Our regional hospital authority will tender for patient transfer robots for wards and care homes. One carer pushes the machine to a seated person, who leans forward on it, is raised by the chest and underarms without a sling, and is wheeled to a bed, chair or toilet.

1. Supply 1,000 machines a year.
2. The rated user weighs 120 kg, and all of this may hang at the armpits. The user may also stand on one foot anywhere on the footrest, and press with 400 N at the knees. The carer may push or pull the handle with 250 N.
3. The underarm support must come down to 870 mm above the floor, rise at least 400 mm from its lowest point, and suit chests 330 to 380 mm wide.
4. A full raise may take 40 s. One charge must give 20 raises. The machine runs at 24 V and takes our 27.6 V chargers with 5.5 x 2.1 mm plugs.
5. One stop control halts all powered motion. No single switch fault may start it. Without power, the carer must be able to lower the user without tools.
6. It must pass an 800 mm clear doorway, park in a bay 1,400 long and 1,350 high, and run its seat end under furniture with 120 mm clear. Its mass may be 65 kg.
7. With the rated user in any position it must stand on a 10 degree slope, as in ISO 10535.
8. Protection is IP24.
9. Our technicians must reach batteries, fuse and control connections with hand tools, leaving the lifting structure assembled.
10. The maker is a tube and plate fabricator. The volume carries no press dies for steel, and one person assembles each machine at a bench.

## Design

I measure x from the axle of the large wheels toward the user, and z from the floor. The rated user weighs 120 x 9.81 = 1,177 N. With the user leaning forward, I put the armpits at x 815, z 934 at pick-up. That point decides nearly everything: it is far out, and it has to rise at least 400 mm.

**Getting the user up and over the wheels**

A vertical column is the simplest lift, but it leaves the user at x 815 all the way up, behind any wheels that stand beside the heels and as little as 81 mm ahead of the ones I use. An arm that swings back toward the carer brings the load over the base as it rises. I pivot it at x 79, z 283.

One pivot isn't enough. With the chest support fixed to the arm, the armpits run on a circle of 982 mm radius and start 650 mm above its centre, so they can never gain more than 332 mm. A parallelogram that keeps the chest upright is worse: the top of the arm rises only 104 mm over 30 degrees. So I add a second powered axis at the head, x 444, z 870, with a range of -15 to +20 degrees. Together the axes take the armpits from z 835 to 1,299, and 528 mm toward the carer.

The lift has to hold 1,177 x 0.736 = 866 N m, and about 950 with the arm's own weight. Its actuator stands behind the pivot on a lever of 146 mm at pick-up, so it needs 6,500 N. I buy a 10,000 N right-angle unit. At the top the lever falls to 109 mm, which still gives 1,090 N m where the user asks 460 at most. The tilt needs about 460 N m on a lever of 72 to 76 mm, or 6,400 N at worst. A 10,000 N in-line unit fits along the arm's underside.

Both units have brakes that hold both ways, captive nuts, and anti-trap switches at 300 N of pull. A 250 N pull on the handle, 0.92 m from the pivot, puts 2,100 N on the lift rod, inside its 4,000 N pull rating.

If a limit switch fails, a horn on the arm's lug meets a rubber buffer 1 degree later, and a steel tooth at 2 degrees. The tilt's horns meet the handle's cross tube at 3 degrees. That tube has a 4 mm wall because it takes the stalled drive's force, about 16 kN on this shorter lever.

**Steel that needs no dies**

The frames are laser-cut plate, sawn or mandrel-bent tube and turned bosses, MIG welded in jigs and powder coated. Tabs and spigots locate the parts, and bores are reamed after welding. Most of it is S355.

The arm has two 50 x 30 x 2.5 box spines. Near the tilt actuator's foot each carries about 425 N m, which gives roughly 100 MPa. The arm turns on a 20 mm pin in flanged bronze bushes, and the chest on a 16 mm pin. Welding moves bosses, so shim packs are chosen at assembly to leave 0.3 mm of end play a side.

The base is a 6 mm shelf over the 150 mm front casters. Two 32 mm rails drop from it and run back at z 85. The 120 mm furniture limit sets the rear: 75 mm casters on ears behind the footplate, and a footplate top at 108 mm. The foot pan is only 2.5 mm thick, so it rests on rails, two cross members, ears and a heel bar. I estimate 220 MPa under one foot.

Beside the heels, at x 716, the rear casters would let the machine tip toward a 120 kg user on 6 degrees at pick-up, and on 3 with their direction locks out. So the rails run on behind the footplate to x 880, and the casters swivel at x 916. Each then bears about 620 N, 0.64 m behind the lift's foot, so a rail sees 400 N m. A 3 mm wall keeps that to 220 MPa, before the pan helps. No bar joins the rails behind the footplate: the 250 mm between them is left for a toilet's foot.

The knee pad stands on two 28 x 1.5 tubes. At 200 N each, 355 mm above the sockets, they see 71 N m, or 90 MPa.

**Fitting different chests**

The underarm bolsters are skinned foam over bent steel cores, bolted to slides in a cross beam. The slides set them 300, 340, 380 or 420 mm apart. Two M8 screws clamp each slide flat against the beam wall, and a sprung plunger keeps it in while they are out. Hanging at the armpits, the user twists each slide with up to 589 N x 0.231 m = 136 N m. Turned over and changed left for right, the slides put the bolsters 50 mm lower, at z 785.

**Covers, power and leads**

At this volume injection moulds pay for the arm's covers. They are 3 mm ABS with draft from the parting line, and lips where the halves meet. The footplate cover is one large simple form, so I thermoform it from 5 mm sheet.

Two 12 V, 2.9 Ah lead batteries sit low in the arm. A 15 A fuse lies in their series link, since both motors together draw 13 A. The stop button drops a relay that feeds both motors, without software. Each stand or sit key has two poles: one signals the controller, the other closes the relay's coil circuit.

The tilt lead stays inside the covers. The lift lead is gripped at the battery tray and hangs in a loop below the pivot, where it flexes with the arm. Keyed plugs join the leads to the control box.

**Putting it together**

The coated base gets its footplate and casters first. The arm, with its tray and board in place, drops between the cheeks and takes its shims and pin. The actuators follow, then the chest support. The tilt rod's eye screws in or out by 5 mm until both limit switches open equally far before the stops. Then come the covers and leads, and last the batteries, handle and knee frame. For service, four screws open a door in front of batteries, fuse and control plugs.

**Against the brief**

- Rated load: both drives have the force, as worked above. The welded structure, the one-foot load and the 400 N at the knees are to be tested.
- Handle, 250 N: the drive holds it. Stability at pick-up with 120 kg is met by the sum, and to be tested. A push toward the user at the top bar asks 250 x 1.18 = 295 N m. The front wheels bear an estimated 52 kg, so 52 x 9.81 x 0.936 = 477 N m stand against it with the rear locks in. With them out the wheelbase is 40 mm shorter, and user and machine, 179 kg together, lose 179 x 9.81 x 0.04 = 70 of those. The bolsters set low cost about 20 more, since the armpits then lie 17 mm further out. That leaves 387. With the casters beside the heels, 110 N at the bar would lift the front wheels, or 50 N with the locks out. A pull on the empty machine with the front brakes on is missed: its weight holds only (127 x 0.936 - 120 x 0.815) x 9.81 = 207 N m about the front wheels, 127 kg being the rear wheels' share above, so about 175 N tips it toward the carer, and less with the arm raised. The front casters must move further that way, within the bay's length.
- Underarm height and rise: met, 785 mm at the lowest setting and 464 mm of rise. Chest width: met, 300 to 420 mm.
- Raise time: met. 68 mm at 4 mm/s and 46 mm at 2.5 mm/s take 35 s one after the other.
- Twenty raises: to be tested. Full current throughout takes 1.5 Wh a raise, 30 Wh out of 70, before lowering is counted. But 70 is the slow-discharge rating, and lead gives much less at 5 to 8 A. The battery maker's curve must show enough at that current, or larger batteries go in.
- 24 V and the charger: met, with two 12 V batteries in series and a 5.5 x 2.1 mm socket for 27.6 V.
- Stop, switch faults and lowering: provided for, to be tested. A red grip on each actuator lowers the user, the lift's first and then the tilt's.
- Doorway: met, 750 mm even with the front casters and their pedals turned sideways. Bay: met, under 1,250 long and 1,194 high when lowered. Furniture: met at 108 mm.
- Mass: I planned for 50 kg, and the pieces add up to about 59. That is inside 65, to be weighed.
- Ten degree slope: met by the sum along the slope, to be tested with 120 kg. At pick-up I estimate the common centre of mass 0.78 m up. With the locks out and the bolsters low it lies 387 / (179 x 9.81) = 0.22 m ahead of the rear wheels' contact, and 10 degrees use up 0.78 x tan 10 = 0.14 m. So it tips at about 16 degrees, and from half the lift on at over 12. The price is a longer base under the seat. The rear casters are 546 mm wide overall, and chair legs that stand closer together may stop them. That stays open: the authority must name the width between its chairs' legs, and a smaller one needs a narrower rear track. A fall weighs more. The longer rails, the fit among chair legs and round a toilet, and the reach to the rear pedals under a seat are to be tested. The instructions must still say: pick up on a level floor with the locks in, and wheel the user raised. Standing across the slope is to be worked out with the user raised and the casters turned inward, then tested.
- IP24: control box, drives and switches are chosen for it, to be tested. The charge socket is open, though dead behind a diode; the sealing cap it needs isn't in the model yet.
- Service access: met, through the four-screw door.
- Volume and maker's limits: at 1,000 a year no steel part needs a press die, so that is met. Assembly by one person at a bench is to be tested.

design.py (build123d, millimetres) builds the pieces and their assembly, and ends with product, the parts list, where each made piece names the folder of its shop programs. Its other words: bodies: what moves as one, the first standing still; joins: how the copies of a body hold; joints: a tree, each at 0 in the pose drawn; loops: pins that close a linkage; rolls: how it runs on the floor; cables: drawn only; order: each copy with the way it comes from, and how far; show: about six seconds of the product at work; along: threaded on before the wire is fixed; carries: the load of its use; yearly: how many are made in a year; spec: the ratings, loads, sizes and flows of such a product; drives: what moves each axis; tools: tool points with their payload. Part 1 of 3:

FILE: design.py
"""Patient transfer lifting robot: a caster base, a lifting arm and a tilting chest support, moved by two 24 V actuators."""

import functools
import math

from build123d import *


# X runs from the large wheels' axle toward the user, and points of two numbers are (x, z).

# Axes and links
lift_at = (79, 283)
tilt_at = (444, 870)  # inside the head
lift_range, tilt_range = (0, 30), (-15, 20)  # the chest support dips to a seated user; a lower arm would near the knee pad and tip sooner
lift_overtravel, tilt_overtravel = 2, 3  # degrees between a limit switch and its hard stop
buffer_overtravel = 1  # degrees between a limit switch of the lift and its buffer
arm_lean, chest_lean, knee_lean, handle_lean, bolster_droop = 15, 20, 20, 45, 6.5
lift_foot, lift_eye = (293, 137), (187, 409)
tilt_foot = (5, 172)  # on the arm
crank_radius, crank_angle = 76, -66  # on the chest support

# Stock
thin, sheet, web, crank_t, plate, lug_t, block_t = 2, 3, 4, 5, 6, 10, 15
bend_r = 2
box_w, box_h, box_wall, box_r = 50, 30, 2.5, 4
tube_d, tube_wall = 32, 2
leg_d, leg_wall, knee_wall, leg_bend = 28, 2, 1.5, 60
weld_play, plug_h = 0.3, 3
clearance = {3: 3.4, 4: 4.5, 5: 5.5, 6: 6.6, 8: 9, 10: 11}
pitch = {3: 0.5, 4: 0.7, 5: 0.8, 6: 1, 8: 1.25, 10: 1.5}
fine_pitch = {10: 1, 16: 1.5}

# Base
shelf_z, shelf_front, shelf_back, shelf_y, shelf_waist_y, shelf_wing = 184, -89, 126, 280, 168, 35
motor_notch, motor_notch_y, shelf_window = 74, 80, (-13, 94, 210)  # a finger's room round the motor and under the foot cap
cheek_y, cheek_tabs, tab_w = 138, (-20, 30), 20
cheek_corners = [(shelf_back, shelf_z + plate), (shelf_back, 336, 46), (-10, 316, 50), (-48, shelf_z + plate)]
rail_x, rail_z, rail_end, rail_wall, rail_bend = 78, 85, 880, 3, 60
rail_y = cheek_y + plate / 2
deck_z = rail_z + tube_d / 2
member_xs, member_y = (lift_foot[0], 505), 132
tongue_w, tongue_z, tongue_hole = 14, 62, 18
lug_foot, lug_toe, lug_hollow = box_w - 2 * box_r, 3, 10  # the base lug's foot spans the cross member from wall to wall
foot_front, foot_back, foot_y, foot_r, heel_r = 215, 777, 200, 75, 30
foot_wall, skirt_z, foot_draft = 4.2, 79, 3
pan_t, pan_inset = 2.5, 9
ear_front, ear_neck, ear_strip, ear_y, ear_w, ear_t = 565, 800, 14, 194, 40, 10  # the ears run along the rails, and hold the rear casters behind the footplate
heel_bar_x, heel_bar_w = 716, 30
stop_at, stop_w, stop_h, buffer_d, buffer_h = (60, 202), 2 * cheek_y, 23, 16, 6
tooth_top = 19  # of the stop block, above the buffers' axis

# Casters: wheel, trail, column, swivel pin, gap between the twin wheels, tread width, top face
front_caster = dict(wheel=150, trail=51, column=64, pin=12, gap=40, tread=22, tyre=9, top=shelf_z - block_t, stem=14)
rear_caster = dict(wheel=75, trail=20, column=38, pin=16, gap=24, tread=16, tyre=4, top=deck_z - ear_t, tap=18)
seat_t, swivel_pin_l = 3, 22
peg_at, peg_d, peg_l, peg_hole, stem_hole = 13, 5, 6, 5.1, 10.5  # a peg clocks each rear caster's direction lock
front_stem, rear_stem = (-front_caster["trail"], 238), (916, 240)  # (x, y)
block_front, block_back, block_w, block_screws = -64, 23, 50, (-22, 8)

# Pivots: pin, sleeve, bush (outside, flange, length), boss (outside, spigot, inner face), shim pack, cross bolt
# Each shim pack is chosen on assembly, from none to twice its size, to leave the end play: it takes up what welding moves the bosses by
spine_y = 38
flange_t, thrust_t, end_play, pin_play, bush_press = 2, 1.5, 0.3, 0.05, 0.04
lift_pivot = dict(pin=20, pin_y=cheek_y + plate, sleeve=32, bush=24, flange=28, bush_l=20, boss=32, spigot=26,
                  face_y=103, shim=2, wall_y=cheek_y, wall=plate, boss_l=35, bolt_y=120)
tilt_pivot = dict(pin=16, pin_y=spine_y + 18, sleeve=28, bush=20, flange=24, bush_l=16, boss=28, spigot=22,
                  face_y=spine_y - web, shim=1, wall_y=spine_y, wall=web, boss_l=18, bolt_y=48)
tilt_bolt_lean = 30  # the cross bolts clear the handle tube
eye_d, eye_r, eye_bush, fork_w, fork_slot, fork_depth = 12, 15, 14, 29.6, 12.2, 24  # the actuators' forks, on ISO 7379 shoulder screws

# The tilt rod's eye is screwed in or out, 5 mm either way, until both limit switches open equally far before the hard stops
ball_r, ball_tip, ball_w, shank_d, shank_end = 18, 17, 29, 24, 74
blade_t, blade_start, blade_end, blade_r, blade_play = 6, 13, 68, 2, 0.9  # the blade runs in a slit of the neck's hood that no finger enters
stud_d, stud_l, stud_free, relief_d, relief_w, lock_nut_h = 16, 38, 8, 13.6, 3, 8
eye_reach = shank_end + stud_free + lock_nut_h
crank_bolt_l, clip_groove, clip_t, clip_play = 46, 10, 1.2, 0.4

# Knee support
knee_z, knee_start, knee_corner, knee_rise, knee_length = 247, 58, 386, 15, 387
socket_d, socket_wall, socket_start, socket_end, knee_bolt_x = 33.7, 2.3, 44, 180, 114  # DN25 pipe
knee_y = cheek_y - socket_d / 2
knee_at, knee_h, knee_tray_d, knee_pad_d, knee_pad_y = (476, 570), 126, 52, 66, 170
knee_tray_y = knee_y + leg_d / 2 + thin
knee_lip, flange_r = 28, 4  # the long flanges leave a finger's room under the lowered head
knee_edge, hollow_y, hollow_r, hollow_d, knee_strips = 11, 82, 80, 26, (-35, 35)
strip_l, strip_w, strip_screws, strip_keys, strip_key_d = 250, 18, (-80, 80), (-110, -45, 0, 45, 110), 7

# Arm frame, measured from the lift axis across and along the spines
spine_start, spine_end, tie_places, access_d = -26, 540, (110, 505), 26
lug_r, horn_r, horn_root, front_knuckle, back_knuckle = 24, 9, 8, (-62, -34, 26), (12, -52, 24)
horn_step, step_r, step_hollow = 14, 3, 4  # above the buffer each horn steps in to the stop block's tooth
cover_screws = [(-15, 245), (-15, 352)]
rivet_nuts = {4: dict(hole=6, head=8, length=10), 5: dict(hole=7, head=9, length=11)}  # countersunk; the thread starts half way
clinch_hole, standoff_hole, standoff_thread = 5.4, 4.2, 5  # self-clinching M4 nut and blind M3 standoff
handle_at, head_screw = (399, 859), (452, 849)
head_corners = [(*head_screw, 24), (*tilt_at, 26), (217, 862, 20), (168, 676, 8), (198, 668, 8), (300, 690, -50)]
head_window = [(366, 830, 14), (268, 837, 22), (262, 780, 16)]
stay_w, stay_l, stay_reach = 24, 66, 28
tray_z, tray_l, tray_side, tray_shelf, tray_screws = 32, 278, 40, 84, (122, 266)
battery_w, battery_d, battery_h = 79, 56, 99  # 12 V 2.9 Ah block
sponge_l, sponge_w, sponge_t, sponge_gap = 56, 34, 6, 4  # pads above, before and beside the batteries take up their tolerances
battery_x, tray_y = battery_w / 2, battery_w + sponge_gap + thin
clamp_w, clamp_foot, clamp_lip, clamp_screws = 60, 24, 44, [(x, 121) for x in (-18, 18)]
lead_y, lead_z, grip_d, grip_mouth = 24, 73, 12, 10.5  # where the lift actuator's lead is held in the tray's shelf
cap_screws = [(-92, y) for y in (-50, 50)]
fuse_w, fuse_h, fuse_l, fuse_z = 22, 13, 32, 22  # the fuse holder lies on the battery clamp
clip_w, clip_bore, clip_rise = 16, 7, 5

# Control board and its box
board_w, board_h, board_t, board_r, board_z, standoff_l = 146, 112, 1.6, 3, 194, 10
board_holes = [(x, y) for x in (-67, 0, 67) for y in (-50, 50)]
sockets = dict(battery=(-50, -44), lift=(-18, -45), tilt=(46, -45), stop=(-52, 49), buttons=(16, 49), handset=(-22, 49), charger=(-67, -30))

case_w, case_h, case_r, case_wall, case_top, case_notch = 153.4, 119.4, 5, 2, 25.6, 7.5
gasket_t, gasket_squeeze, gasket_w, seal_t = 3, 1, 3.4, 1
# Plugs: body, height of the socket that they enter (Molex Mini-Fit Jr 5566, JST XH), and the lead that they are moulded on
power_plug, motor_plug = dict(w=11, h=14, socket=12.8, lead=6.2), dict(w=16, h=14, socket=12.8, lead=7)
signal_plugs = {ways: dict(w=4 + 2.5 * ways, h=9, socket=7.05, lead=lead) for ways, lead in ((2, 4), (4, 6.6), (8, 4))}
plugs = dict(battery=power_plug, lift=motor_plug, tilt=motor_plug, stop=signal_plugs[2], charger=signal_plugs[2], buttons=signal_plugs[4],
             handset=signal_plugs[8])
plug_head, plug_top, plug_grip, plug_barb, plug_spare = 5, 12, 0.4, 0.7, 0.3

# Handle
handle_y, handle_top_y, handle_leg, handle_top, handle_bend = 216, 184, 313, 138, 51
stub_y, collar_l, lap_l, spigot_l, lap_holes, lap_seat = 91, 10, 32, 14, (8, 24), 8  # the cross tube's welds lie inside the head's walls
grip_y = stub_y + 2 * collar_l + lap_l
stop_wall, seat_l = 4, spigot_l + 1  # the cross tube is the tilt's hard stop; its ends are bored for the joints

# Covers
skin_y, skin_r, wall, seam = 100, 30, 3, 0.4
draft_angle = 1  # the covers' rims lean in from the parting line
skin_front, skin_back, skin_foot = -135, 45, 23  # from the lift axis, across and along the spines
skin_top = [(182, 494, 260), (296, 648, 45), (368, 648, 60), (470, 718, 230), (523, 835, 50), (505, 919, 35),
            (380, 962, 400), (224, 980, 35), (79, 808, 900)]
seam_at, seam_r, lap_w, lip_h = (500, 935), 286, 8, 3
boss_d, well_d, rib_t, rib_h, rib_places = 14, 9, 1.6, 8, (130, 245, 352, 460)
band_at, band_slope, band_h, band_d = (164, 905), 38, 57, 28
panel_h, panel_y, panel_d, panel_wall, button_y, panel_screw_y = 42, 65, 20, 2.5, 20, 55
cap_top, cap_bottom, cap_gap, cap_r, cap_edge, cap_draft, cap_well = 33, -57, 5, 34, 28, 3, 11
charger_at, cord_at, button_at = (-58, 376), (-85, 400), (-50, 520)  # sockets and stop button, on the far side
door_y, door_top, door_r, door_rim, post_l = 81, 318, 12, 6, 100  # service door in the shroud's front
shroud_ties, head_ties = [(-97, 335), (-55, 572)], [(275, 925), (372, 752)]  # on the arm, and from the side
tie_y, insert_d, insert_l, insert_boss, spacer_flats = 80, 5, 8, 9, 8
coil_at, coil_r, coil_pitch, coil_turns = (150, 680), 14, 12, 16  # the handset's cord

# Chest support, measured from the tilt axis toward the user and up along the backplate
neck_start, neck_top, neck_bottom, neck_y, neck_wall, neck_r = 52, -19, -90, 30, 2.5, 8
neck_floor, neck_screws = 4, [(58, -42), (58, -66)]
lower_hood, upper_hood, hood_bore, hood_ends, slit_end = 98, 61, 52, (-105, 65), -72  # radii and angles
slot_lips = (-61, 47)  # of the head's slot; the hoods lap behind them at every tilt
beam_b, beam_y, beam_wall, crank_waist, crank_hub, stop_relief, weld_room = -55, 135, 2, 105, 24, 1.5, 6
beam_strap, strap_room = 8, 1  # each crank plate runs on round the chest beam, and keeps its section square
slide_w, slide_h, slide_l, slide_nut, nut_rows = 45, 25, 138, 96, (-9, 9)  # the underarm arms slide in the chest beam
nut_bar_w, nut_bar_t, nut_bar_start, nut_bar_end = 35, 8, 85, 135
plunger_y, plunger_d, plunger_pin, index_d = 124, 10, 5, 5.5  # a sprung pin keeps each slide in while its screws are out
plunger_hole, plunger_nut_h = 10.5, 8
chest_widths, chest_width = (300, 340, 380, 420), 380  # the settings between the bolsters, and the one in use
back_a, back_top, back_bottom = 130, 52, -188
pad_top, pad_bottom, pad_d, pad_y, pad_hollow, pad_hollow_r, pad_edge = 50, -206, 119, 135, 36, 175, 12
pad_strips, foam_draft = (16, -152), 1.5
bolster_at, bolster_w, bolster_r, bolster_end, armpit = (659, 888), 100, 48, 8, 150
bolster_l, bolster_h, upright_l, upright_d, upright_angle, elbow_r, crook_r = 368, 126, 166, 111, 109.5, 105, 10
core_inset, core_boss_d, core_spigot = 26, 22, 14
core_a, core_pitch, small_user_drop = 202, 70, 50  # the slides, turned over and changed left for right, set the bolsters so much lower
core_bolts = [(core_a, beam_b + (small_user_drop + way * core_pitch) / 2) for way in (1, -1)]
gusset_corners = [(-56, 40, 14), (-12, -28, 14), (78, -28, 8), (78, 12, 8), (14, 12, 20), (-14, 92, 8), (-56, 78, 8)]
core_boss_l, pilot_hole, pilot_play, pilot_l, core_washer_t = 33, 15, 0.2, 5, 4
bolster_y = (chest_width + bolster_w) / 2
gusset_y = bolster_y - leg_d / 2
end_y = gusset_y - web - core_boss_l - plate
slide_ends = [end_y + (width - chest_width) / 2 for width in chest_widths]
width_holes = [(row, side * (end - slide_nut)) for side in (-1, 1) for end in slide_ends for row in nut_rows]
index_holes = [end - plunger_y for end in slide_ends]


def frame(point, lean=0):
    """A frame in the middle plane whose z leans toward the user."""
    return Location((point[0], 0, point[1]), (0, lean, 0))


def on(place, x, z):
    """A point of a frame, seen from the side."""
    point = (place * Location((x, 0, z))).position
    return point.X, point.Z


def within(place, point):
    return on(place.inverse(), *point)


def swung(point, angle):
    return on(frame((0, 0), -angle), *point)


def strut(start, end):
    return frame(start, math.degrees(math.atan2(end[0] - start[0], end[1] - start[1])))


BASE = Location()
ARM = frame(lift_at, arm_lean)
CHEST = frame(tilt_at, -chest_lean)
KNEE = frame(knee_at, -knee_lean)
BOLSTER = frame(bolster_at, bolster_droop)
TILT_PIN = frame(tilt_at, tilt_bolt_lean)
HANDLE = frame(handle_at, -handle_lean)
BAND = frame(band_at, band_slope - 90)
SIDE = Location(Plane.XZ)
TRAY = ARM * Location(Plane((-box_w / 2, 0, tray_z), x_dir=(0, -1, 0), z_dir=(-1, 0, 0)))
DOOR = ARM * Location(Plane((skin_front, 0, 0), x_dir=(0, -1, 0), z_dir=(-1, 0, 0)))
BOARD = TRAY * Location((0, board_z, standoff_l))
crank_eye = swung((crank_radius, 0), crank_angle)
core_bosses = [within(BOLSTER, on(CHEST, *p)) for p in core_bolts]
LIFTER = strut(lift_foot, lift_eye)
TILTER = strut(on(ARM, *tilt_foot), on(CHEST, *crank_eye))
lifter_l = math.dist(lift_foot, lift_eye)
tilter_l = math.dist(on(ARM, *tilt_foot), on(CHEST, *crank_eye))
LOW = (Align.CENTER, Align.CENTER, Align.MIN)
HIGH = (Align.CENTER, Align.CENTER, Align.MAX)


def belt(circles):
    """The face inside a belt laid anticlockwise round circles (x, y, r); a negative r is a hollow, 0 a corner."""
    runs, edges = [], []
    for (x, y, r), (u, v, s) in zip(circles, circles[1:] + circles[:1]):
        heading = math.atan2(v - y, u - x) + math.asin((r - s) / math.hypot(u - x, v - y))
        out = Vector(math.sin(heading), -math.cos(heading))
        runs.append((Vector(x, y) + out * r, Vector(u, v) + out * s))
    for (x, y, r), before, (start, end) in zip(circles, runs[-1:] + runs, runs):
        if r:
            edges.append(Edge.make_tangent_arc(before[1], before[1] - before[0], start))
        edges.append(Edge.make_line(start, end))
    return Face(Wire(edges))


def outline(corners, inset=0):
    """The face inside corners (x, y) or (x, y, radius), given anticlockwise."""
    points, circles = [Vector(*c[:2]) for c in corners], []
    for k, corner in enumerate(corners):
        come, go = (points[k] - points[k - 1]).normalized(), (points[(k + 1) % len(points)] - points[k]).normalized()
        r = math.copysign(corner[2], come.cross(go).Z) if len(corner) > 2 else inset
        centre = points[k] + Vector(0, 0, 1).cross(come + go) * (r / (1 + come.dot(go)))
        circles.append((centre.X, centre.Y, r - inset))
    return belt(circles)


def bent_line(points, radius):
    """A tube's centre line through its corner points."""
    with BuildLine() as line:
        FilletPolyline(*points, radius=radius)
    return line.wire()


def bent_tube(points, radius, d, tube_wall):
    with BuildPart() as tube:
        with BuildSketch(Plane(points[0], z_dir=Vector(points[1]) - Vector(points[0]))):
            Circle(d / 2)
            Circle(d / 2 - tube_wall, mode=Mode.SUBTRACT)
        sweep(path=bent_line(points, radius))
    return tube.part


def round_tube(d, tube_wall, length):
    with BuildPart() as tube:
        with BuildSketch():
            Circle(d / 2)
            Circle(d / 2 - tube_wall, mode=Mode.SUBTRACT)
        extrude(amount=length)
    return tube.part


def box_tube(start, end, w=box_w, h=box_h, t=box_wall):
    with BuildPart() as tube:
        with BuildSketch(Plane.XY.offset(start)):
            RectangleRounded(w, h, box_r)
            RectangleRounded(w - 2 * t, h - 2 * t, box_r - t, mode=Mode.SUBTRACT)
        extrude(amount=end - start)
    return tube.part


def channel(half, depth):
    """The section of a U bent from thin sheet."""
    inner = half - thin
    return outline([(-half, depth), (-half, 0, bend_r + thin), (half, 0, bend_r + thin), (half, depth),
                    (inner, depth), (inner, thin, bend_r), (-inner, thin, bend_r), (-inner, depth)])


def angle_section(x, y):
    """The section of an L bent from thin sheet, its heel at the origin."""
    return outline([(0, y), (0, 0, bend_r + thin), (x, 0), (x, thin), (thin, thin, bend_r), (thin, y)])


def turned(profile):
    """A round piece from its half section (radius, z)."""
    with BuildPart() as piece:
        with BuildSketch(Plane.XZ):
            Polygon(*profile, align=None)
        revolve(axis=Axis.Z)
    return piece.part


# ---------------------------------------------------------------- base

def make_shelf():
    half = [(motor_notch, motor_notch_y, 10), (shelf_back, motor_notch_y, 6), (shelf_back, shelf_waist_y, 8),
            (shelf_wing + 25, shelf_waist_y + 20, 30), (shelf_wing, shelf_y, 25), (shelf_front, shelf_y, 30)]
    with BuildPart() as shelf:
        extrude(outline([(x, -y, r) for x, y, r in half[::-1]] + half), amount=plate)
        with BuildSketch():
            with Locations((shelf_window[0], 0)):
                RectangleRounded(*shelf_window[1:], 20)
        extrude(amount=plate, mode=Mode.SUBTRACT)
        with Locations(*[(x, y) for x in cheek_tabs for y in (-rail_y, rail_y)]):
            Box(tab_w + weld_play, plate + weld_play, plate, align=LOW, mode=Mode.SUBTRACT)
        with Locations(*[(x, y, plate) for x in block_screws for y in (-front_stem[1], front_stem[1])]):
            CounterSinkHole(clearance[6] / 2, 13.6 / 2, counter_sink_angle=90)
    return shelf.part


def make_cheek():
    with BuildPart() as cheek:
        with BuildSketch():
            add(outline(cheek_corners))
            with Locations(*[(x, shelf_z + plate) for x in cheek_tabs]):
                Rectangle(tab_w, 2 * (plate - 1))
            with Locations(lift_at):
                Circle((lift_pivot["spigot"] + weld_play) / 2, mode=Mode.SUBTRACT)
        extrude(amount=plate)
    return cheek.part


rail_line = [(rail_x, 0, shelf_z), (rail_x, 0, rail_z), (rail_end, 0, rail_z)]


def make_rail():
    with BuildPart() as rail:
        add(bent_tube(rail_line, rail_bend, tube_d, rail_wall))
    return rail.part


cope_drop = (tube_d - box_h) / 2


def make_cross_member():
    with BuildPart() as member:
        add(box_tube(-member_y, member_y))
        with Locations(*[(0, -cope_drop, z) for z in (-rail_y, rail_y)]):
            Cylinder(tube_d / 2, box_w, rotation=(0, 90, 0), mode=Mode.SUBTRACT)
        Cylinder(tongue_hole / 2, box_h, rotation=(90, 0, 0), mode=Mode.SUBTRACT)
    return member.part


def make_base_lug():
    seat, tip, half = deck_z - lift_foot[1], tongue_z - lift_foot[1], tongue_w / 2
    side = [(half, seat, 0), (lug_foot / 2, seat, 0), (lug_foot / 2, seat + lug_toe, 0), (eye_r + lug_hollow, seat + lug_toe + lug_hollow, -lug_hollow)]
    with BuildPart() as lug:
        extrude(belt([(0, tip + half, half), *side, (0, 0, eye_r), *[(-x, z, r) for x, z, r in side[::-1]]]), amount=lug_t)
        Hole(eye_bush / 2)
    return lug.part


def foot_plan(inset):
    return outline([(foot_front, -foot_y, foot_r), (foot_back, -foot_y, heel_r), (foot_back, foot_y, heel_r), (foot_front, foot_y, foot_r)], inset)


def make_foot_pan():
    with BuildPart() as pan:
        with BuildSketch():
            add(foot_plan(pan_inset))
            with Locations((lift_foot[0], 0)):
                RectangleRounded(lug_foot + 16, lug_t + 16, 6, mode=Mode.SUBTRACT)
        extrude(amount=pan_t)
    return pan.part


ear_edge = rail_y + math.sqrt((tube_d / 2) ** 2 - (tube_d / 2 - ear_t) ** 2)


def make_caster_ear():
    front, back, tip = rear_stem[0] - ear_w / 2, rear_stem[0] + ear_w / 2, rear_stem[1] + ear_w / 2
    with BuildPart() as ear:
        extrude(outline([(ear_front, ear_edge, 3), (back, ear_edge, 3), (back, tip, 18), (front, tip, 18), (front, ear_y, 6),
                         (rail_end - 15, ear_y, 40), (ear_neck, ear_edge + ear_strip, 40), (ear_front, ear_edge + ear_strip, 6)]), amount=ear_t)
        with Locations(rear_stem):
            Hole(stem_hole / 2)
            with Locations((-peg_at, 0)):
                Hole(peg_hole / 2)
    return ear.part


def make_heel_bar():
    """It joins the rails, and carries the pan under the user's heels."""
    with BuildPart() as bar:
        Box(heel_bar_w, ear_t, 2 * (2 * rail_y - ear_edge))
    return bar.part


def make_caster_block():
    with BuildPart() as block:
        with BuildSketch():
            with Locations(((block_front + block_back) / 2, 0)):
                RectangleRounded(block_back - block_front, block_w, 8)
        extrude(amount=block_t)
        with Locations((front_stem[0], 0)):
            Hole(10 / 2)  # M10 caster stem
        with Locations(*[(x, 0) for x in block_screws]):
            Hole(6 / 2)
    return block.part


def make_stop_block():
    """It runs from cheek to cheek. Its tooth is the lift's hard stop, and passes in the foot cap's slot."""
    low = shelf_z + plate - stop_at[1]
    half = [(stop_w / 2, low), (stop_w / 2, low + stop_h), (lug_t / 2, low + stop_h, 2), (lug_t / 2, tooth_top, 1)]
    with BuildPart() as block:
        extrude(outline(half + [(-y, *rest) for y, *rest in half[::-1]]), amount=block_t)
        Hole(6 / 2)
    return block.part


def foot_form(inset, bottom=skirt_z):
    """The footplate as a solid, its top at z = foot_wall - inset."""
    low = bottom - deck_z - pan_t
    spread = (skirt_z - bottom) * math.tan(math.radians(foot_draft))
    with BuildPart() as form:
        extrude(Pos(0, 0, low) * foot_plan(inset - spread), amount=foot_wall - inset - low, taper=foot_draft)
        fillet(form.edges().group_by(Axis.Z)[-1], 2 * foot_wall - inset)
    return form.part


rail_notch_w, rail_notch_l, ear_notch_w, lug_slot = tube_d + 4, 24, 2 * (ear_edge + ear_strip + 2 - rail_y), (lug_foot + 6, lug_t + 2)


def make_footplate():
    with BuildPart() as cover:
        add(foot_form(0))
        add(foot_form(foot_wall, skirt_z - 1), mode=Mode.SUBTRACT)
        with Locations(*[(foot_front, y, 1 - pan_t) for y in (-rail_y, rail_y)]):
            Box(2 * rail_notch_l, rail_notch_w, box_h, align=HIGH, mode=Mode.SUBTRACT)
        with Locations(*[(foot_back, y, 1 - pan_t) for y in (-rail_y, rail_y)]):  # rails and ears run out behind the heels
            Box(2 * rail_notch_l, ear_notch_w, box_h, align=HIGH, mode=Mode.SUBTRACT)
        with BuildSketch():
            with Locations((lift_foot[0], 0)):
                RectangleRounded(*lug_slot, 3.5)
        extrude(amount=foot_wall, mode=Mode.SUBTRACT)
    return cover.part


# ---------------------------------------------------------------- pivots

def boss_profile(pivot):
    """Half section of a pivot boss; z = 0 lies on its plate, the spigot below."""
    bore, body, spigot, length, depth, c = pivot["pin"] / 2, pivot["boss"] / 2, pivot["spigot"] / 2, pivot["boss_l"], pivot["wall"], 0.5
    return [(bore + c, -depth), (spigot - c, -depth), (spigot, c - depth), (spigot, 0), (body, 0), (body, length - c), (body - c, length),
            (bore + c, length), (bore, length - c), (bore, c - depth)]


def bolt_height(pivot):
    return abs(pivot["bolt_y"] - pivot["wall_y"])


def washer_y(pivot):
    return pivot["face_y"] - pivot["shim"] - thrust_t


def sleeve_y(pivot):
    return washer_y(pivot) - end_play - flange_t


def pivot_boss(pivot):
    with BuildPart() as boss:
        add(turned(boss_profile(pivot)))
        with Locations((0, 0, bolt_height(pivot))):
            Cylinder(clearance[6] / 2, pivot["boss"], rotation=(0, 90, 0), mode=Mode.SUBTRACT)
    return boss.part


def pivot_sleeve(pivot):
    with BuildPart() as sleeve:
        Cylinder(pivot["sleeve"] / 2, 2 * sleeve_y(pivot))
        Hole(pivot["bush"] / 2)
        chamfer(sleeve.edges().filter_by(GeomType.CIRCLE), 0.5)
    return sleeve.part


def pivot_pin(pivot):
    with BuildPart() as pin:
        Cylinder((pivot["pin"] - pin_play) / 2, 2 * pivot["pin_y"])
        chamfer(pin.edges().filter_by(GeomType.CIRCLE), 1)
        with Locations((0, 0, -pivot["bolt_y"]), (0, 0, pivot["bolt_y"])):
            Cylinder(clearance[6] / 2, pivot["pin"], rotation=(0, 90, 0), mode=Mode.SUBTRACT)
    return pin.part


def make_lift_boss():
    return pivot_boss(lift_pivot)


def make_tilt_boss():
    return pivot_boss(tilt_pivot)


def make_lift_sleeve():
    return pivot_sleeve(lift_pivot)


def make_tilt_sleeve():
    return pivot_sleeve(tilt_pivot)


def make_lift_pin():
    return pivot_pin(lift_pivot)


def make_tilt_pin():
    return pivot_pin(tilt_pivot)


def make_tilt_eye():
    """The tilt rod's adjustable end: its eye lies at the origin, its threaded stud toward -z."""
    shank, stud, relief, end = shank_d / 2, stud_d / 2, relief_d / 2, shank_end + stud_l
    with BuildPart() as eye:
        with BuildSketch(Plane.XZ):
            Circle(ball_r)
            Polygon((0, 0), (0, -end), (stud - 1, -end), (stud, 1 - end), (stud, -shank_end - relief_w), (relief, -shank_end - relief_w),
                    (relief, -shank_end), (shank, -shank_end), (shank, 0), align=None)
            with Locations((0, ball_tip)):
                Rectangle(ball_r, ball_tip + end, align=(Align.MIN, Align.MAX), mode=Mode.INTERSECT)
        revolve(axis=Axis.Z)
        Box(3 * ball_r, ball_w, 3 * end, mode=Mode.INTERSECT)
        with BuildSketch(Plane.YZ):
            with Locations(*[(way * (blade_t + ball_r) / 2, -(blade_start + blade_end) / 2) for way in (-1, 1)]):
                RectangleRounded(ball_r, blade_end - blade_start, blade_r)
        extrude(amount=ball_r, both=True, mode=Mode.SUBTRACT)
        Cylinder(eye_bush / 2, ball_w, rotation=(90, 0, 0), mode=Mode.SUBTRACT)
    return eye.part


# ---------------------------------------------------------------- knee support

def make_knee_socket():
    with BuildPart() as socket:
        add(round_tube(socket_d, socket_wall, socket_end - socket_start))
        with Locations((0, 0, knee_bolt_x - socket_start)):
            Cylinder(clearance[8] / 2, socket_d, rotation=(0, 90, 0), mode=Mode.SUBTRACT)
    return socket.part


knee_top = on(frame((knee_corner, knee_z), knee_rise), 0, knee_length)
knee_line = [(knee_start, 0, knee_z), (knee_corner, 0, knee_z), (knee_top[0], 0, knee_top[1])]


def make_knee_leg():
    with BuildPart() as leg:
        add(bent_tube(knee_line, leg_bend, leg_d, knee_wall))
        with Locations((knee_bolt_x, 0, knee_z)):
            Cylinder(clearance[8] / 2, leg_d, mode=Mode.SUBTRACT)
    return leg.part


knee_screws = [(x, y) for x in strip_screws for y in knee_strips]


def make_knee_tray():
    with BuildPart() as tray:
        extrude(Plane.XZ * channel(knee_tray_y, knee_tray_d), amount=knee_h / 2 - thin - bend_r, both=True)
        extrude(Plane.YZ * channel(knee_h / 2, knee_lip), amount=knee_tray_y - thin - bend_r, both=True)
        fillet(tray.edges().filter_by(lambda e: abs(e.length - thin) < 0.01 and e.center().Z > knee_lip - 1), flange_r)
        with Locations(*knee_screws):
            Hole(clearance[6] / 2)
    return tray.part


def make_pad_strip():
    with BuildPart() as strip:
        with BuildSketch():
            RectangleRounded(strip_l, strip_w, 6)
        extrude(amount=plate)
        with Locations(*[(x, 0) for x in strip_keys]):  # the foam keys into these
            Hole(strip_key_d / 2)
        with Locations(*[(x, 0) for x in strip_screws]):
            Hole(6 / 2)
    return strip.part


def strip_rooms(places):
    """The room that the moulded-in strips and the tips of their screws take in a pad."""
    with BuildPart() as rooms:
        with Locations(*[(0, y) for y in places]):
            add(make_pad_strip())
            with Locations(*[(x, 0) for x in strip_screws]):
                Cylinder(6 / 2, plate, align=LOW)
            with Locations(*[(x, 0, plate) for x in strip_screws]):
                Cone(6 / 2, 2.8, 4, align=LOW)
    return rooms.part


@functools.cache
def knee_cushion():
    plan = outline([(-knee_pad_y, -knee_h / 2, 16), (knee_pad_y, -knee_h / 2, 16), (knee_pad_y, knee_h / 2, 16), (-knee_pad_y, knee_h / 2, 16)])
    widest = Pos(0, 0, knee_edge + 1) * plan
    with BuildPart() as cushion:
        extrude(widest, amount=knee_pad_d - knee_edge - 1, taper=foam_draft)
        with Locations(*[(x, 0, knee_pad_d - hollow_d + hollow_r) for x in (-hollow_y, hollow_y)]):
            Cylinder(hollow_r, 2 * knee_h, rotation=(90, 0, 0), mode=Mode.SUBTRACT)
        fillet(cushion.edges().filter_by(Axis.Y).filter_by(lambda e: e.center().Z > knee_pad_d - 1 and abs(e.center().X) < knee_pad_y - 10), 12)
        fillet(cushion.edges().filter_by(lambda e: e.bounding_box().min.Z > knee_pad_d - hollow_d - 1 and e.bounding_box().max.X > knee_pad_y - 5), 6)
        extrude(-widest, amount=knee_edge + 1, taper=foam_draft)
        fillet(cushion.edges().group_by(Axis.Z)[0], knee_edge)
    return cushion.part


def make_knee_pad():
    with BuildPart() as pad:
        add(knee_cushion())
        add(strip_rooms(knee_strips), mode=Mode.SUBTRACT)
    return pad.part


# ---------------------------------------------------------------- arm frame

# Thread, place and outward direction; the covers' holes are in both walls, so that one spine serves either side
spine_nuts = [*[(4, (x, way * box_h / 2, z), (0, way, 0)) for x, z in cover_screws for way in (-1, 1)],
              *[(5, (-box_w / 2, 0, tray_z + z), (-1, 0, 0)) for z in tray_screws]]


def make_spine():
    with BuildPart() as spine:
        add(box_tube(spine_start, spine_end))
        for (x, z), d in (((0, 0), lift_pivot["sleeve"] + weld_play), (tilt_foot, access_d)):
            with Locations((x, 0, z)):
                Cylinder(d / 2, box_h, rotation=(90, 0, 0), mode=Mode.SUBTRACT)
        for size, at, out in spine_nuts:
            with Locations(Plane(at, z_dir=out)):
                CounterSinkHole(rivet_nuts[size]["hole"] / 2, rivet_nuts[size]["head"] / 2, 2 * box_wall, 90)
    return spine.part


def make_tie_tube():
    with BuildPart() as tie:
        add(round_tube(tube_d, tube_wall, 2 * spine_y))
    return tie.part


arm_lug_eyes = [within(ARM, lift_eye), tilt_foot]


def stop_horn(end, way):
    """The circles of a horn's flank, from its tip to its root, for one end of the lift; way is the side of the stop block that it meets."""
    face, drop = stop_at[0] - lift_at[0] + way * block_t / 2, stop_at[1] - lift_at[1]
    flank = [(buffer_h, 0, horn_r, buffer_overtravel), (buffer_h, buffer_d / 2 - 1, -step_hollow, buffer_overtravel),
             (0, horn_step, step_r, lift_overtravel), (0, tooth_top, -horn_root, lift_overtravel)]
    return [(*swung((face + way * (off + r), drop + rise), arm_lean - end + way * past), r) for off, rise, r, past in flank]


def make_arm_lug():
    """It carries both actuators' eyes, and ends in two horns that straddle the stop block: their tips meet the buffers, then their steps the tooth."""
    horns = stop_horn(lift_range[1], -1) + stop_horn(lift_range[0], 1)[::-1]
    with BuildPart() as lug:
        extrude(belt([*horns, back_knuckle, (lug_r + 30, 0, -30), (lug_r + 20, tie_places[0] - 6, -20), (*arm_lug_eyes[0], eye_r), (*tilt_foot, eye_r),
                      (0, tie_places[0], lug_r), (-lug_r - 10, 3, -10), front_knuckle]), amount=lug_t)
        with Locations((0, 0), (0, tie_places[0])):
            Hole((tube_d + weld_play) / 2)
        with Locations(*arm_lug_eyes):
            Hole(eye_bush / 2)
    return lug.part


def make_head_plate():
    with BuildPart() as head:
        with BuildSketch():
            add(belt(head_corners))
            add(belt(head_window), mode=Mode.SUBTRACT)
            with Locations(handle_at, on(ARM, 0, tie_places[1])):
                Circle((tube_d + weld_play) / 2, mode=Mode.SUBTRACT)
            with Locations(tilt_at):
                Circle((tilt_pivot["spigot"] + weld_play) / 2, mode=Mode.SUBTRACT)
        extrude(amount=web)
        with Locations(head_screw):
            Hole(4 / 2)  # M4 for the head cover's post
    return head.part


def make_panel_stay():
    with BuildPart() as stay:
        extrude(Plane.XZ * angle_section(stay_reach, stay_l), amount=stay_w / 2, both=True)
        with Locations((panel_screw_y - spine_y, 0)):
            Hole(clinch_hole / 2)
    return stay.part


seat_d = tube_d - 2 * tube_wall
lap_spigot_d = seat_d - weld_play


def make_handle_tube():
    with BuildPart() as tube:
        add(round_tube(tube_d, stop_wall, 2 * stub_y))
        with Locations(Plane((0, 0, 0), z_dir=(0, 0, -1)), Plane.XY.offset(2 * stub_y)):
            Hole(seat_d / 2, seat_l)
    return tube.part


def make_handle_joint():
    """One of two like halves of a lap: each has a tapped hole, and a counterbored one for the other's screw."""
    r, s = tube_d / 2, lap_spigot_d / 2
    with BuildPart() as joint:
        add(turned([(0, -spigot_l), (s - 1, -spigot_l), (s, 1 - spigot_l), (s, 0), (r, 0), (r, collar_l + lap_l - 0.7),
                    (r - 0.5, collar_l + lap_l - 0.2), (0, collar_l + lap_l - 0.2)]))
        with Locations((0, 0, collar_l)):
            Box(tube_d, tube_d, lap_l, align=(Align.MIN, Align.CENTER, Align.MIN), mode=Mode.SUBTRACT)
        with Locations(Plane((0, 0, collar_l + lap_holes[0]), z_dir=(1, 0, 0))):
            Hole(6 / 2)
        with Locations(Plane((-r, 0, collar_l + lap_holes[1]), z_dir=(-1, 0, 0))):
            CounterBoreHole(clearance[6] / 2, 11 / 2, r - lap_seat)
    return joint.part


handle_half = [(0, grip_y, 0), (0, handle_y, 0), (0, handle_y, handle_leg), (handle_top, handle_top_y, handle_leg)]
handle_line = [(x, -y, z) for x, y, z in handle_half] + handle_half[::-1]


def make_handle():
    with BuildPart() as handle:
        add(bent_tube(handle_line, handle_bend, tube_d, tube_wall))
    return handle.part


# ---------------------------------------------------------------- battery tray and board

tray_holes = [(x * (spine_y + box_h / 2), y) for x in (-1, 1) for y in tray_screws]
standoff_places = [(x, board_z + y) for x, y in board_holes]
cap_nuts = [(y, -x - box_w / 2) for x, y in cap_screws]


def keyhole():
    """The open seat of the lead's grommet, as the shelf's (x, z)."""
    with BuildSketch() as seat:
        with Locations((-lead_y, lead_z)):
            Circle(grip_d / 2)
            Rectangle(grip_mouth, tray_shelf, align=(Align.CENTER, Align.MIN))
    return seat.face()


def make_battery_tray():
    start = thin + bend_r
    with BuildPart() as tray:
        extrude(Plane.XZ.offset(-tray_l) * channel(tray_y, tray_side), amount=tray_l - start)
        extrude(Plane.YZ * angle_section(2 * start, tray_shelf), amount=tray_y - start, both=True)
        for places, d in ((tray_holes, clearance[5]), (standoff_places, standoff_hole), (clamp_screws, clinch_hole)):
            with Locations(*places):
                Hole(d / 2)
        with Locations(*[(x, 0, z) for x, z in cap_nuts]):
            Cylinder(clinch_hole / 2, 4 * thin, rotation=(90, 0, 0), mode=Mode.SUBTRACT)
        extrude(Plane.XZ * keyhole(), amount=-thin, mode=Mode.SUBTRACT)
    return tray.part


battery_top = thin + battery_h
clamp_y, clamp_d = battery_top + sponge_gap, battery_d + sponge_gap


def make_battery_clamp():
    """A Z that presses a sponge pad on the batteries' tops and another on their fronts; y = 0 is its underside."""
    outer = bend_r + thin
    with BuildPart() as clamp:
        section = outline([(0, 0, outer), (clamp_foot, 0), (clamp_foot, thin), (thin, thin, bend_r), (thin, clamp_d + thin, outer),
                           (-clamp_lip, clamp_d + thin), (-clamp_lip, clamp_d), (0, clamp_d, bend_r)])
        extrude(Plane.YZ * section, amount=clamp_w / 2, both=True)
        with Locations(*[(x, y - clamp_y) for x, y in clamp_screws]):
            Hole(clearance[4] / 2)
    return clamp.part


sponge_corners = [(u * sponge_l / 2, v * sponge_w / 2, 3) for u, v in ((1, -1), (1, 1), (-1, 1), (-1, -1))]


def make_battery_pad():
    with BuildPart() as pad:
        extrude(outline(sponge_corners), amount=sponge_t)
    return pad.part


def make_control_board():
    with BuildPart() as board:
        with BuildSketch():
            RectangleRounded(board_w, board_h, board_r)
            with Locations(*board_holes):
                Circle(3.2 / 2, mode=Mode.SUBTRACT)
        extrude(amount=board_t)
    return board.part


gasket_z = thin - standoff_l
case_rim = gasket_z + gasket_t - gasket_squeeze
case_screws = [p for p in board_holes if p[0] == 0]


def case_form(inset, past=0):
    """The control box in the board's frame, less an inset."""
    with BuildPart() as form:
        with BuildSketch(Plane.XY.offset(case_rim - past)):
            RectangleRounded(case_w - 2 * (inset - slope * past), case_h - 2 * (inset - slope * past), case_r - inset + slope * past)
        extrude(amount=case_top - inset - case_rim + past, taper=draft_angle)
        fillet(form.edges().group_by(Axis.Z)[-1], 2 * case_wall - inset)
    return form.part


def case_notches(grow):
    """Two recesses, whose floors are screwed down with the board."""
    with BuildPart() as notches:
        with BuildSketch(Plane.XY.offset(board_t + case_wall - grow)):
            with Locations(*[(x, y + math.copysign(10, y)) for x, y in case_screws]):
                SlotCenterToCenter(20, case_notch + 2 * grow, rotation=90)
        extrude(amount=case_top, taper=-draft_angle)
    return notches.solids()


def case_outside():
    with BuildPart() as holes:
        with BuildSketch(Plane.XY.offset(case_top - case_wall)):
            for name, place in sockets.items():
                with Locations(place):
                    RectangleRounded(plugs[name]["w"], plugs[name]["h"], 2)
        extrude(amount=case_wall + 1)
        with Locations(*[(*p, board_t) for p in case_screws]):
            Cylinder(clearance[3] / 2, case_wall + 1, align=LOW)
    return [*case_notches(0), *holes.solids()]


def make_control_box():
    with BuildPart() as case:
        add(case_form(0))
        add(case_form(case_wall, 1).cut(*case_notches(case_wall)), mode=Mode.SUBTRACT)
        for recess in case_outside():
            add(recess, mode=Mode.SUBTRACT)
    return case.part


def gasket_corners(side):
    """The gasket's outer (1) or inner (-1) edge."""
    out = (side * gasket_w - case_wall) / 2
    return [(u * (case_w / 2 + out), v * (case_h / 2 + out), case_r + out) for u, v in ((1, -1), (1, 1), (-1, 1), (-1, -1))]


def make_box_gasket():
    with BuildPart() as gasket:
        extrude(outline(gasket_corners(1)) - outline(gasket_corners(-1)), amount=gasket_t)
    return gasket.part


# ---------------------------------------------------------------- covers: drawn from the side, z outward from the middle

skin_corners = [(*on(ARM, skin_front, -60), 35), (*on(ARM, skin_back, -60), 35), *skin_top]
slope = math.tan(math.radians(draft_angle))
FLAT = SIDE.inverse()


@functools.cache
def skin(inset=0):
    """Half of the arm's outer form, less an inset."""
    with BuildPart() as form:
        extrude(outline(skin_corners, inset), amount=skin_y - inset, taper=draft_angle)
        fillet(form.edges().group_by(Axis.Z)[-1], skin_r - inset)
    return form.part


def seam_cone(inset, way=1):
    """All that lies on the head's side of the seam."""
    return Solid.make_cone(seam_r - inset - way * slope * 10, seam_r - inset + way * slope * (skin_y + 10), skin_y + 20, Plane((*seam_at, -10)))


def rim(outer, inner, low, high):
    """A band along the parting line, for the tongue and its rebate."""
    return Solid.extrude((Pos(0, 0, low) * (outline(skin_corners, outer) - outline(skin_corners, inner))).face(), (0, 0, high - low))


def cover_boss(point, foot, top, d=boss_d):
    return Solid.make_cone(d / 2, d / 2 + slope * (top - foot), top - foot, Plane((*point, foot)))


def screw_well(point, foot, top, floor=wall, d=well_d, size=4):
    return cover_boss(point, foot + floor, top + 1, d).fuse(Solid.make_cylinder(clearance[size] / 2, floor + 1, Plane((*point, foot))))


def tie_bosses(points, far):
    """Spacers tie the halves: they stand in inserts of the near half, and the far half is screwed to them."""
    with BuildPart() as bosses:
        add([cover_boss(p, tie_y, skin_y - 1, boss_d if far else insert_boss) for p in points])
        if not far:
            with Locations(*[(*p, tie_y) for p in points]):
                Cylinder(insert_d / 2, insert_l, align=LOW, mode=Mode.SUBTRACT)
            with Locations(*[(*p, tie_y + insert_l) for p in points]):
                Cone(insert_d / 2, insert_d / 2 - 0.2, skin_y - wall - tie_y - insert_l, align=LOW, mode=Mode.SUBTRACT)
    return bosses.solids()


def door_opening(gap):
    """The room of the service door, in the door's own frame."""
    shoulder = door_top - slope * door_y
    plan = outline([(-door_y, 0), (door_y, 0), (door_y, shoulder, door_r), (0, door_top), (-door_y, shoulder, door_r)], gap)
    with BuildPart() as opening:
        extrude(plan, amount=-2 * door_rim, taper=draft_angle)
        extrude(plan, amount=1, taper=-draft_angle)
    return opening.part


def band_window(gap):
    """The room of the front band, in the band's own frame."""
    def across(y):
        half = band_h / 2 - gap - slope * abs(y)
        return Face(Wire.make_polygon([(-half + slope * band_d, y, gap - band_d), (half - slope * band_d, y, gap - band_d), (half + slope * 10, y, 10),
                                       (-half - slope * 10, y, 10)]))
    with BuildPart() as window:
        loft([across(y) for y in (-skin_y - 5, 0, skin_y + 5)], ruled=True)
    return window.part


@functools.cache
def actuator_opening():
    """The opening in the arm's underside for the tilt actuator and the lug."""
    half = tilter_d / 2 + 2.5
    with BuildPart() as opening:
        with Locations(FLAT * TILTER):
            add(extrude(Plane.YZ.offset(-45) * outline([(-half, 40, 12), (-10, 14, 12), (10, 14, 12), (half, 40, 12), (half, 335, 30), (14, 372, 12),
                                                       (-14, 372, 12), (-half, 335, 30)]), amount=90, mode=Mode.PRIVATE))
        with Locations(FLAT * ARM):
            add(extrude(Plane.YZ.offset(box_w / 2) * outline([(-12, 116), (0, 115.5), (12, 116), (7, 200), (-7, 200)]), amount=box_w,
                        mode=Mode.PRIVATE))
    return opening.part


def with_lip(shell, tongue):
    """One half has a tongue along the parting line, the other its rebate."""
    if tongue:
        return shell.fuse(rim(wall / 2 + 0.1, wall, -lip_h + 0.3, 0))
    return shell.cut(rim(wall / 2 - 0.1, wall + 1, -1, lip_h))


shroud_points, tie_points = [on(ARM, *p) for p in cover_screws], [on(ARM, *p) for p in shroud_ties]
mount_y = spine_y + box_h


def shroud_rib(place):
    tip, half = wall + rib_h - skin_y, rib_t / 2
    section = outline([(-skin_y, place - half - 0.1), (tip, place - half + 0.1), (tip, place + half - 0.1), (-skin_y, place + half + 0.1)])
    return Solid.extrude(Plane.YZ.offset(skin_front) * section, (400, 0, 0)).moved(FLAT * ARM) & skin(wall / 2)


def shroud_outside(far):
    """What the shroud's outer face is recessed by: screw wells, the step under the head, holes for the sockets and the stop button."""
    holes = [(charger_at, 8.2), (cord_at, 12.2), (button_at, 16.2)] if far else []
    step = seam_cone(-seam / 2).cut(skin(wall / 2 + 0.1))
    wells = [screw_well(p, mount_y, skin_y) for p in shroud_points] + [screw_well(p, tie_y, skin_y) for p in tie_points if far]
    return [step, *wells, *[cover_boss(on(ARM, *p), skin_y - wall, skin_y + 1, d) for p, d in holes]]


def shroud_half(far):
    with BuildPart() as shroud:
        add(with_lip(skin() - skin(wall), far))
        for place in rib_places:
            add(shroud_rib(place))
        add([cover_boss(p, mount_y, skin_y - 1) for p in shroud_points])
        add(tie_bosses(tie_points, far))
        split(bisect_by=Plane((*on(ARM, 0, skin_foot), 0), z_dir=(*swung((0, 1), -arm_lean), slope)))
        add(seam_cone(lap_w / 2, -1), mode=Mode.SUBTRACT)
        add(band_window(0).moved(FLAT * BAND), mode=Mode.SUBTRACT)
        add(door_opening(0).moved(FLAT * DOOR), mode=Mode.SUBTRACT)
        add(actuator_opening(), mode=Mode.SUBTRACT)
        for recess in shroud_outside(far):
            add(recess, mode=Mode.SUBTRACT)
    return shroud.part


def mirrored(half):
    with BuildPart() as other:
        mirror(half, Plane.XY)
    return other.part


def make_near_shroud():
    return shroud_half(False)


def make_far_shroud():
    return mirrored(shroud_half(True))


def head_outside(far):
    wells = [screw_well(head_screw, mount_y, skin_y)] + [screw_well(p, tie_y, skin_y) for p in head_ties if far]
    return [*wells, cover_boss(handle_at, skin_y - wall, skin_y + 1, tube_d + 2)]


def neck_opening():
    """The slot in which the neck swings."""
    wedge = outline([(0, 0, 10), *[(*swung((2 * lower_hood, 0), lip), 10) for lip in slot_lips]])
    with BuildPart() as slot:
        extrude(Pos(*tilt_at, -10) * wedge, amount=neck_y + 12.5, taper=draft_angle)
        fillet(slot.edges().group_by(Axis.Z)[-1], 5)
    return slot.part


def head_half(far):
    with BuildPart() as head:
        add(with_lip(skin() - skin(wall), far))
        add(seam_cone(seam / 2), mode=Mode.INTERSECT)
        add(skin(wall / 2 - 0.1).fuse(rim(wall / 2 - 0.1, wall + 1, -lip_h, 0)).cut(seam_cone(lap_w + 1)), mode=Mode.SUBTRACT)
        add(cover_boss(head_screw, mount_y, skin_y - 1))
        add(tie_bosses(head_ties, far))
        for opening in (neck_opening(), actuator_opening()):
            add(opening, mode=Mode.SUBTRACT)
        add(head_outside(far), mode=Mode.SUBTRACT)
    return head.part


def make_near_head():
    return head_half(False)


def make_far_head():
    return mirrored(head_half(True))


def whole_skin(inset, place=BAND):
    """Both halves of the arm's form in the band's or the door's frame."""
    return (skin(inset) + mirrored(skin(inset))).moved(place.inverse() * SIDE)


def panel_well(grow):
    with BuildPart() as well:
        with BuildSketch(Plane.XY.offset(-panel_d - grow)):
            RectangleRounded(panel_h + 2 * grow - 1, 2 * (panel_y + grow), 8 + grow)
        extrude(amount=panel_d + 10, taper=-draft_angle)
    return well.part

def band_outside():
    holes = [(-button_y, 12.2), (button_y, 12.2), (-panel_screw_y, clearance[4]), (panel_screw_y, clearance[4])]
    return panel_well(0).fuse(*[Solid.make_cylinder(d / 2, panel_wall + 1, Plane((0, y, -panel_d - panel_wall))) for y, d in holes])


def make_front_band():
    with BuildPart() as band:
        add(whole_skin(0) & band_window(seam))
        add(whole_skin(wall) - panel_well(panel_wall), mode=Mode.SUBTRACT)
        add(band_outside(), mode=Mode.SUBTRACT)
    return band.part


door_screws = [(x, tray_z + y) for x, y in tray_holes]
door_seat = skin_front + box_w / 2 + thin + post_l


def door_outside():
    return [screw_well(p, door_seat, 0, d=cap_well, size=5) for p in door_screws]


def make_service_door():
    """Batteries, fuse and all plugs of the control box lie behind it."""
    with BuildPart() as door:
        add(whole_skin(0, DOOR) & door_opening(seam))
        add(whole_skin(wall, DOOR), mode=Mode.SUBTRACT)
        split(bisect_by=Plane.XY.offset(-door_rim))
        split(bisect_by=Plane((0, skin_foot, 0), z_dir=(0, 1, slope)))
        add([cover_boss(p, door_seat, -thin, cap_well + 4) for p in door_screws])
        add(door_outside(), mode=Mode.SUBTRACT)
    return door.part


def cap_form(inset, past=0):
    front, back, half = skin_front + cap_gap, skin_back - cap_gap, skin_y - cap_gap
    plan = outline([(front, -half, cap_r), (back, -half, cap_r), (back, half, cap_r), (front, half, cap_r)], inset - past * math.tan(math.radians(cap_draft)))
    with BuildPart() as form:
        extrude(-(Pos(0, 0, cap_top + past) * plan), amount=cap_top + past - cap_bottom - inset, taper=cap_draft)
        fillet(form.edges().group_by(Axis.Z)[0], cap_edge - inset)
    return form.part


CAP_DOWN = Location((0, 0, tray_z), (180, 0, 0))


def cap_outside():
    """Screw wells, and the open slots for the stop horns and the lift actuator's lead."""
    wells = [screw_well(p, 0, tray_z - cap_bottom, d=cap_well).moved(CAP_DOWN) for p in cap_screws]
    with BuildPart() as slots:
        for start, y, width, top in ((-88, 0, lug_t + 4, -14), (6, lead_y, 11, -14)):
            with BuildSketch(Plane.XY.offset(top)):
                with Locations((start + 70, y)):
                    RectangleRounded(140, width, 4)
            extrude(amount=cap_bottom - top - 1, taper=-draft_angle)
    return [*wells, *slots.solids()]


def make_foot_cap():
    """It is low behind the pivot, so that it drops and slides out forward."""
    r = lift_pivot["sleeve"] / 2 + 1
    with BuildPart() as cap:
        add(cap_form(0))
        add(cap_form(wall, 1), mode=Mode.SUBTRACT)
        add([cover_boss(p, 0, tray_z - cap_bottom - 1, cap_well + 5).moved(CAP_DOWN) & cap_form(1) for p in cap_screws])
        extrude(Plane.XZ * outline([(-r - 1, cap_top + 1), (-r, -r, r), (skin_back, -r), (skin_back, cap_top + 1)]), amount=skin_y, both=True,
                mode=Mode.SUBTRACT)
        add(cap_outside(), mode=Mode.SUBTRACT)
    return cap.part


def neck_form(inset):
    """The neck and its two round hoods, longer than the cover at all open ends."""
    top, rear = neck_top - inset, -40
    with BuildPart() as form:
        with BuildSketch():
            Circle(lower_hood - inset)
            split(bisect_by=Plane.XZ.offset(-(neck_top + beam_b) / 2))
            Circle(upper_hood - inset)
            with Locations((0, neck_bottom + inset)):
                Rectangle(back_a + 20, top - neck_bottom - inset, align=(Align.MIN, Align.MIN))
            split(bisect_by=Plane.YZ.offset(rear))
            fillet(vertices().filter_by(lambda v: 0 < v.X < back_a), 4 + inset)
        extrude(amount=neck_y - inset, taper=draft_angle)
        fillet(form.edges().group_by(Axis.Z)[-1].filter_by(lambda e: rear + 5 < e.center().X < back_a), neck_r - inset)
    return form.part


crank_y = box_h / 2 + crank_t


def neck_outside():
    return [screw_well(p, crank_y, neck_y, neck_floor) for p in neck_screws]


def neck_half():
    """Its hoods shut the head's slot above and below the neck at every tilt; the lower one is slit for the tilt eye's blade."""
    low, high = hood_ends
    tail, tip = swung((lower_hood + 10, 0), low), swung((upper_hood + 10, 0), high)
    with BuildSketch() as keep:
        with BuildLine():
            Polyline(swung((hood_bore, 0), low), tail, (back_a - 1.5, tail[1]), (back_a - 1.5, tip[1]), tip, swung((hood_bore, 0), high))
            ThreePointArc(swung((hood_bore, 0), high), (hood_bore, 0), swung((hood_bore, 0), low))
        make_face()
    slit = outline([swung((r, 0), angle) for r, angle in ((crank_radius, low - 5), (2 * crank_radius, low - 5), (2 * crank_radius, slit_end),
                                                         (crank_radius, slit_end))])
    with BuildPart() as neck:
        add(neck_form(0))
        add(neck_form(neck_wall), mode=Mode.SUBTRACT)
        add([cover_boss(p, crank_y, neck_y - 1) for p in neck_screws])
        extrude(keep.face(), amount=neck_y + 1, dir=(0, 0, 1), taper=-draft_angle, mode=Mode.INTERSECT)
        extrude(slit, amount=blade_t / 2 + blade_play, taper=3 * draft_angle, mode=Mode.SUBTRACT)
        add(neck_outside(), mode=Mode.SUBTRACT)
    return neck.part


def make_near_neck():
    return neck_half()


def make_far_neck():
    return mirrored(neck_half())


# ---------------------------------------------------------------- chest support

def make_crank_plate():
    """The bell crank; its two horns meet the handle tube as hard stops, and the chest beam is welded into its strap."""
    stop, ends = within(CHEST, handle_at), (tilt_range[1] + tilt_overtravel, tilt_range[0] - tilt_overtravel)
    spread = math.degrees(2 * math.asin((tube_d / 2 + horn_r + 0.4) / 2 / math.hypot(*stop)))
    upper, lower = swung(stop, -ends[0] - spread), swung(stop, -ends[1] + spread)
    sunk = [v * (1 - stop_relief / math.hypot(*stop)) for v in stop]
    hollows = [(*swung(sunk, -end), -tube_d / 2) for end in ends]
    top, bottom = beam_b + box_w / 2 - box_r, beam_b - box_w / 2 + box_r
    front, back = back_a + sheet + box_r, back_a + sheet + box_h - box_r
    strap = [(*corner, box_r + beam_strap) for corner in ((front, bottom), (back, bottom), (back, top), (front, top))]
    with BuildPart() as crank:
        with BuildSketch():
            add(belt([(*crank_eye, eye_r), (crank_waist, bottom - 20, -20), *strap, (crank_waist, top + 20, -20), (50, top + 20, -20), (0, 0, crank_hub),
                      (*upper, horn_r), *hollows, (*lower, horn_r)]))
            with Locations(((front + back) / 2 + weld_play, beam_b)):  # the beam slides in, and is drawn up to the neck tube's end
                RectangleRounded(box_h + 2 * weld_play, box_w + 2 * weld_play, box_r, mode=Mode.SUBTRACT)
        extrude(amount=crank_t)
        Hole((tilt_pivot["sleeve"] + weld_play) / 2)
        with Locations(crank_eye):
            Hole(eye_d / 2)
        with Locations(*neck_screws):
            Hole(4 / 2)
    return crank.part


def make_neck_tube():
    with BuildPart() as tube:
        add(box_tube(neck_start, back_a + sheet))
    return tube.part


def make_chest_beam():
    with BuildPart() as beam:
        add(box_tube(-beam_y, beam_y, t=beam_wall))
        with Locations(*[Plane((x, -box_h / 2, z), z_dir=(0, -1, 0)) for x, z in width_holes]):
            Hole(clearance[8] / 2, 2 * beam_wall)
        with Locations(*[Plane((0, -box_h / 2, way * plunger_y), z_dir=(0, -1, 0)) for way in (-1, 1)]):
            Hole(plunger_hole / 2, 2 * beam_wall)
    return beam.part


def make_arm_slide():
    """It enters the chest beam with 1 mm of play; two screws clamp it flat on the beam's front wall, so that it cannot twist."""
    with BuildPart() as slide:
        add(box_tube(0, slide_l, slide_w, slide_h, beam_wall))
        with Locations(*[Plane((x, -slide_h / 2, slide_nut), z_dir=(0, -1, 0)) for x in nut_rows]):
            Hole(clearance[8] / 2, 2 * beam_wall)
        with Locations(*[Plane((0, -slide_h / 2, z), z_dir=(0, -1, 0)) for z in index_holes]):
            Hole(index_d / 2, 2 * beam_wall)
    return slide.part


def make_nut_bar():
    """It is welded into the slide's open end, and backs the whole width of its wall."""
    with BuildPart() as bar:
        with BuildSketch(Plane.XY.offset(nut_bar_start)):
            Rectangle(nut_bar_w, nut_bar_t)
        extrude(amount=nut_bar_end - nut_bar_start)
        with Locations(*[Plane((x, -nut_bar_t / 2, slide_nut), z_dir=(0, -1, 0)) for x in nut_rows]):
            Hole(8 / 2)
    return bar.part


def make_end_plate():
    front, half = back_a, slide_w / 2 + weld_room
    with BuildPart() as end:
        extrude(belt([(front + 4, beam_b - half + 4, 4), (*core_bolts[1], 18), (*core_bolts[0], 18), (front + 4, beam_b + half - 4, 4)]), amount=plate)
        with Locations(*core_bolts):
            Hole(pilot_hole / 2)
    return end.part


pad_screws = [(x, y) for x in strip_screws for y in pad_strips]
strap_window = (2 * (crank_y + weld_room), box_w + 2 * (beam_strap + strap_room), neck_r)  # clears the crank plates' straps and their welds


def make_backplate():
    with BuildPart() as back:
        with BuildSketch():
            with Locations((0, (back_top + back_bottom) / 2)):
                RectangleRounded(2 * pad_y, back_top - back_bottom, 20)
            with Locations((0, beam_b)):
                RectangleRounded(*strap_window, mode=Mode.SUBTRACT)
        extrude(amount=sheet)
        with Locations(*pad_screws):
            Hole(clearance[6] / 2)
        with Locations(*[(x, beam_b + row) for row, x in width_holes]):
            Hole(clearance[8] / 2)
        with Locations(*[(way * plunger_y, beam_b) for way in (-1, 1)]):
            Hole(plunger_hole / 2)
    return back.part


@functools.cache
def chest_cushion():
    with BuildPart() as cushion:
        extrude(outline([(-pad_y, pad_bottom, 20), (pad_y, pad_bottom, 20), (pad_y, pad_top, 20), (-pad_y, pad_top, 20)]), amount=pad_d, taper=foam_draft)
        with Locations((0, 0, pad_d - pad_hollow + pad_hollow_r)):
            Cylinder(pad_hollow_r, 600, rotation=(90, 0, 0), mode=Mode.SUBTRACT)
        fillet(cushion.edges().filter_by(Axis.Y).filter_by(lambda e: e.center().Z > pad_d - 1 and abs(e.center().X) < pad_y - 10), 25)
        fillet(cushion.edges().filter_by(lambda e: e.bounding_box().min.Z > pad_d - pad_hollow - 1 and e.bounding_box().max.X > pad_y - 5), pad_edge)
    return cushion.part


def make_chest_pad():
    half, pocket_d = box_w / 2 + 4, box_h + beam_strap + strap_room
    with BuildPart() as pad:
        add(chest_cushion())
        groove = outline([(beam_b - half - 1, 0), (beam_b + half + 1, 0), (beam_b + half, box_h + 0.5, 4), (beam_b - half, box_h + 0.5, 4)])
        extrude(Plane.YZ * groove, amount=pad_y, both=True, mode=Mode.SUBTRACT)
        with BuildSketch(Plane.XY.offset(pocket_d)):
            with Locations((0, beam_b)):
                RectangleRounded(*strap_window)
        extrude(amount=-pocket_d, taper=-foam_draft, mode=Mode.SUBTRACT)
        add(strip_rooms(pad_strips), mode=Mode.SUBTRACT)
    return pad.part


# The underarm arms are drawn from the side, with z = 0 in the core tube's plane and +z toward the other arm.
core_line = [(bolster_l - core_inset, 0, 0), (0, 0, 0), (*swung((upright_l - core_inset, 0), upright_angle), 0)]


def make_arm_core():
    with BuildPart() as core:
        add(bent_tube(core_line, leg_bend, leg_d, leg_wall))
    return core.part


def make_gusset():
    with BuildPart() as gusset:
        extrude(outline(gusset_corners), amount=web)
        with Locations(*core_bosses):
            Hole((core_spigot + weld_play) / 2)
    return gusset.part


core_tap_depth = 28
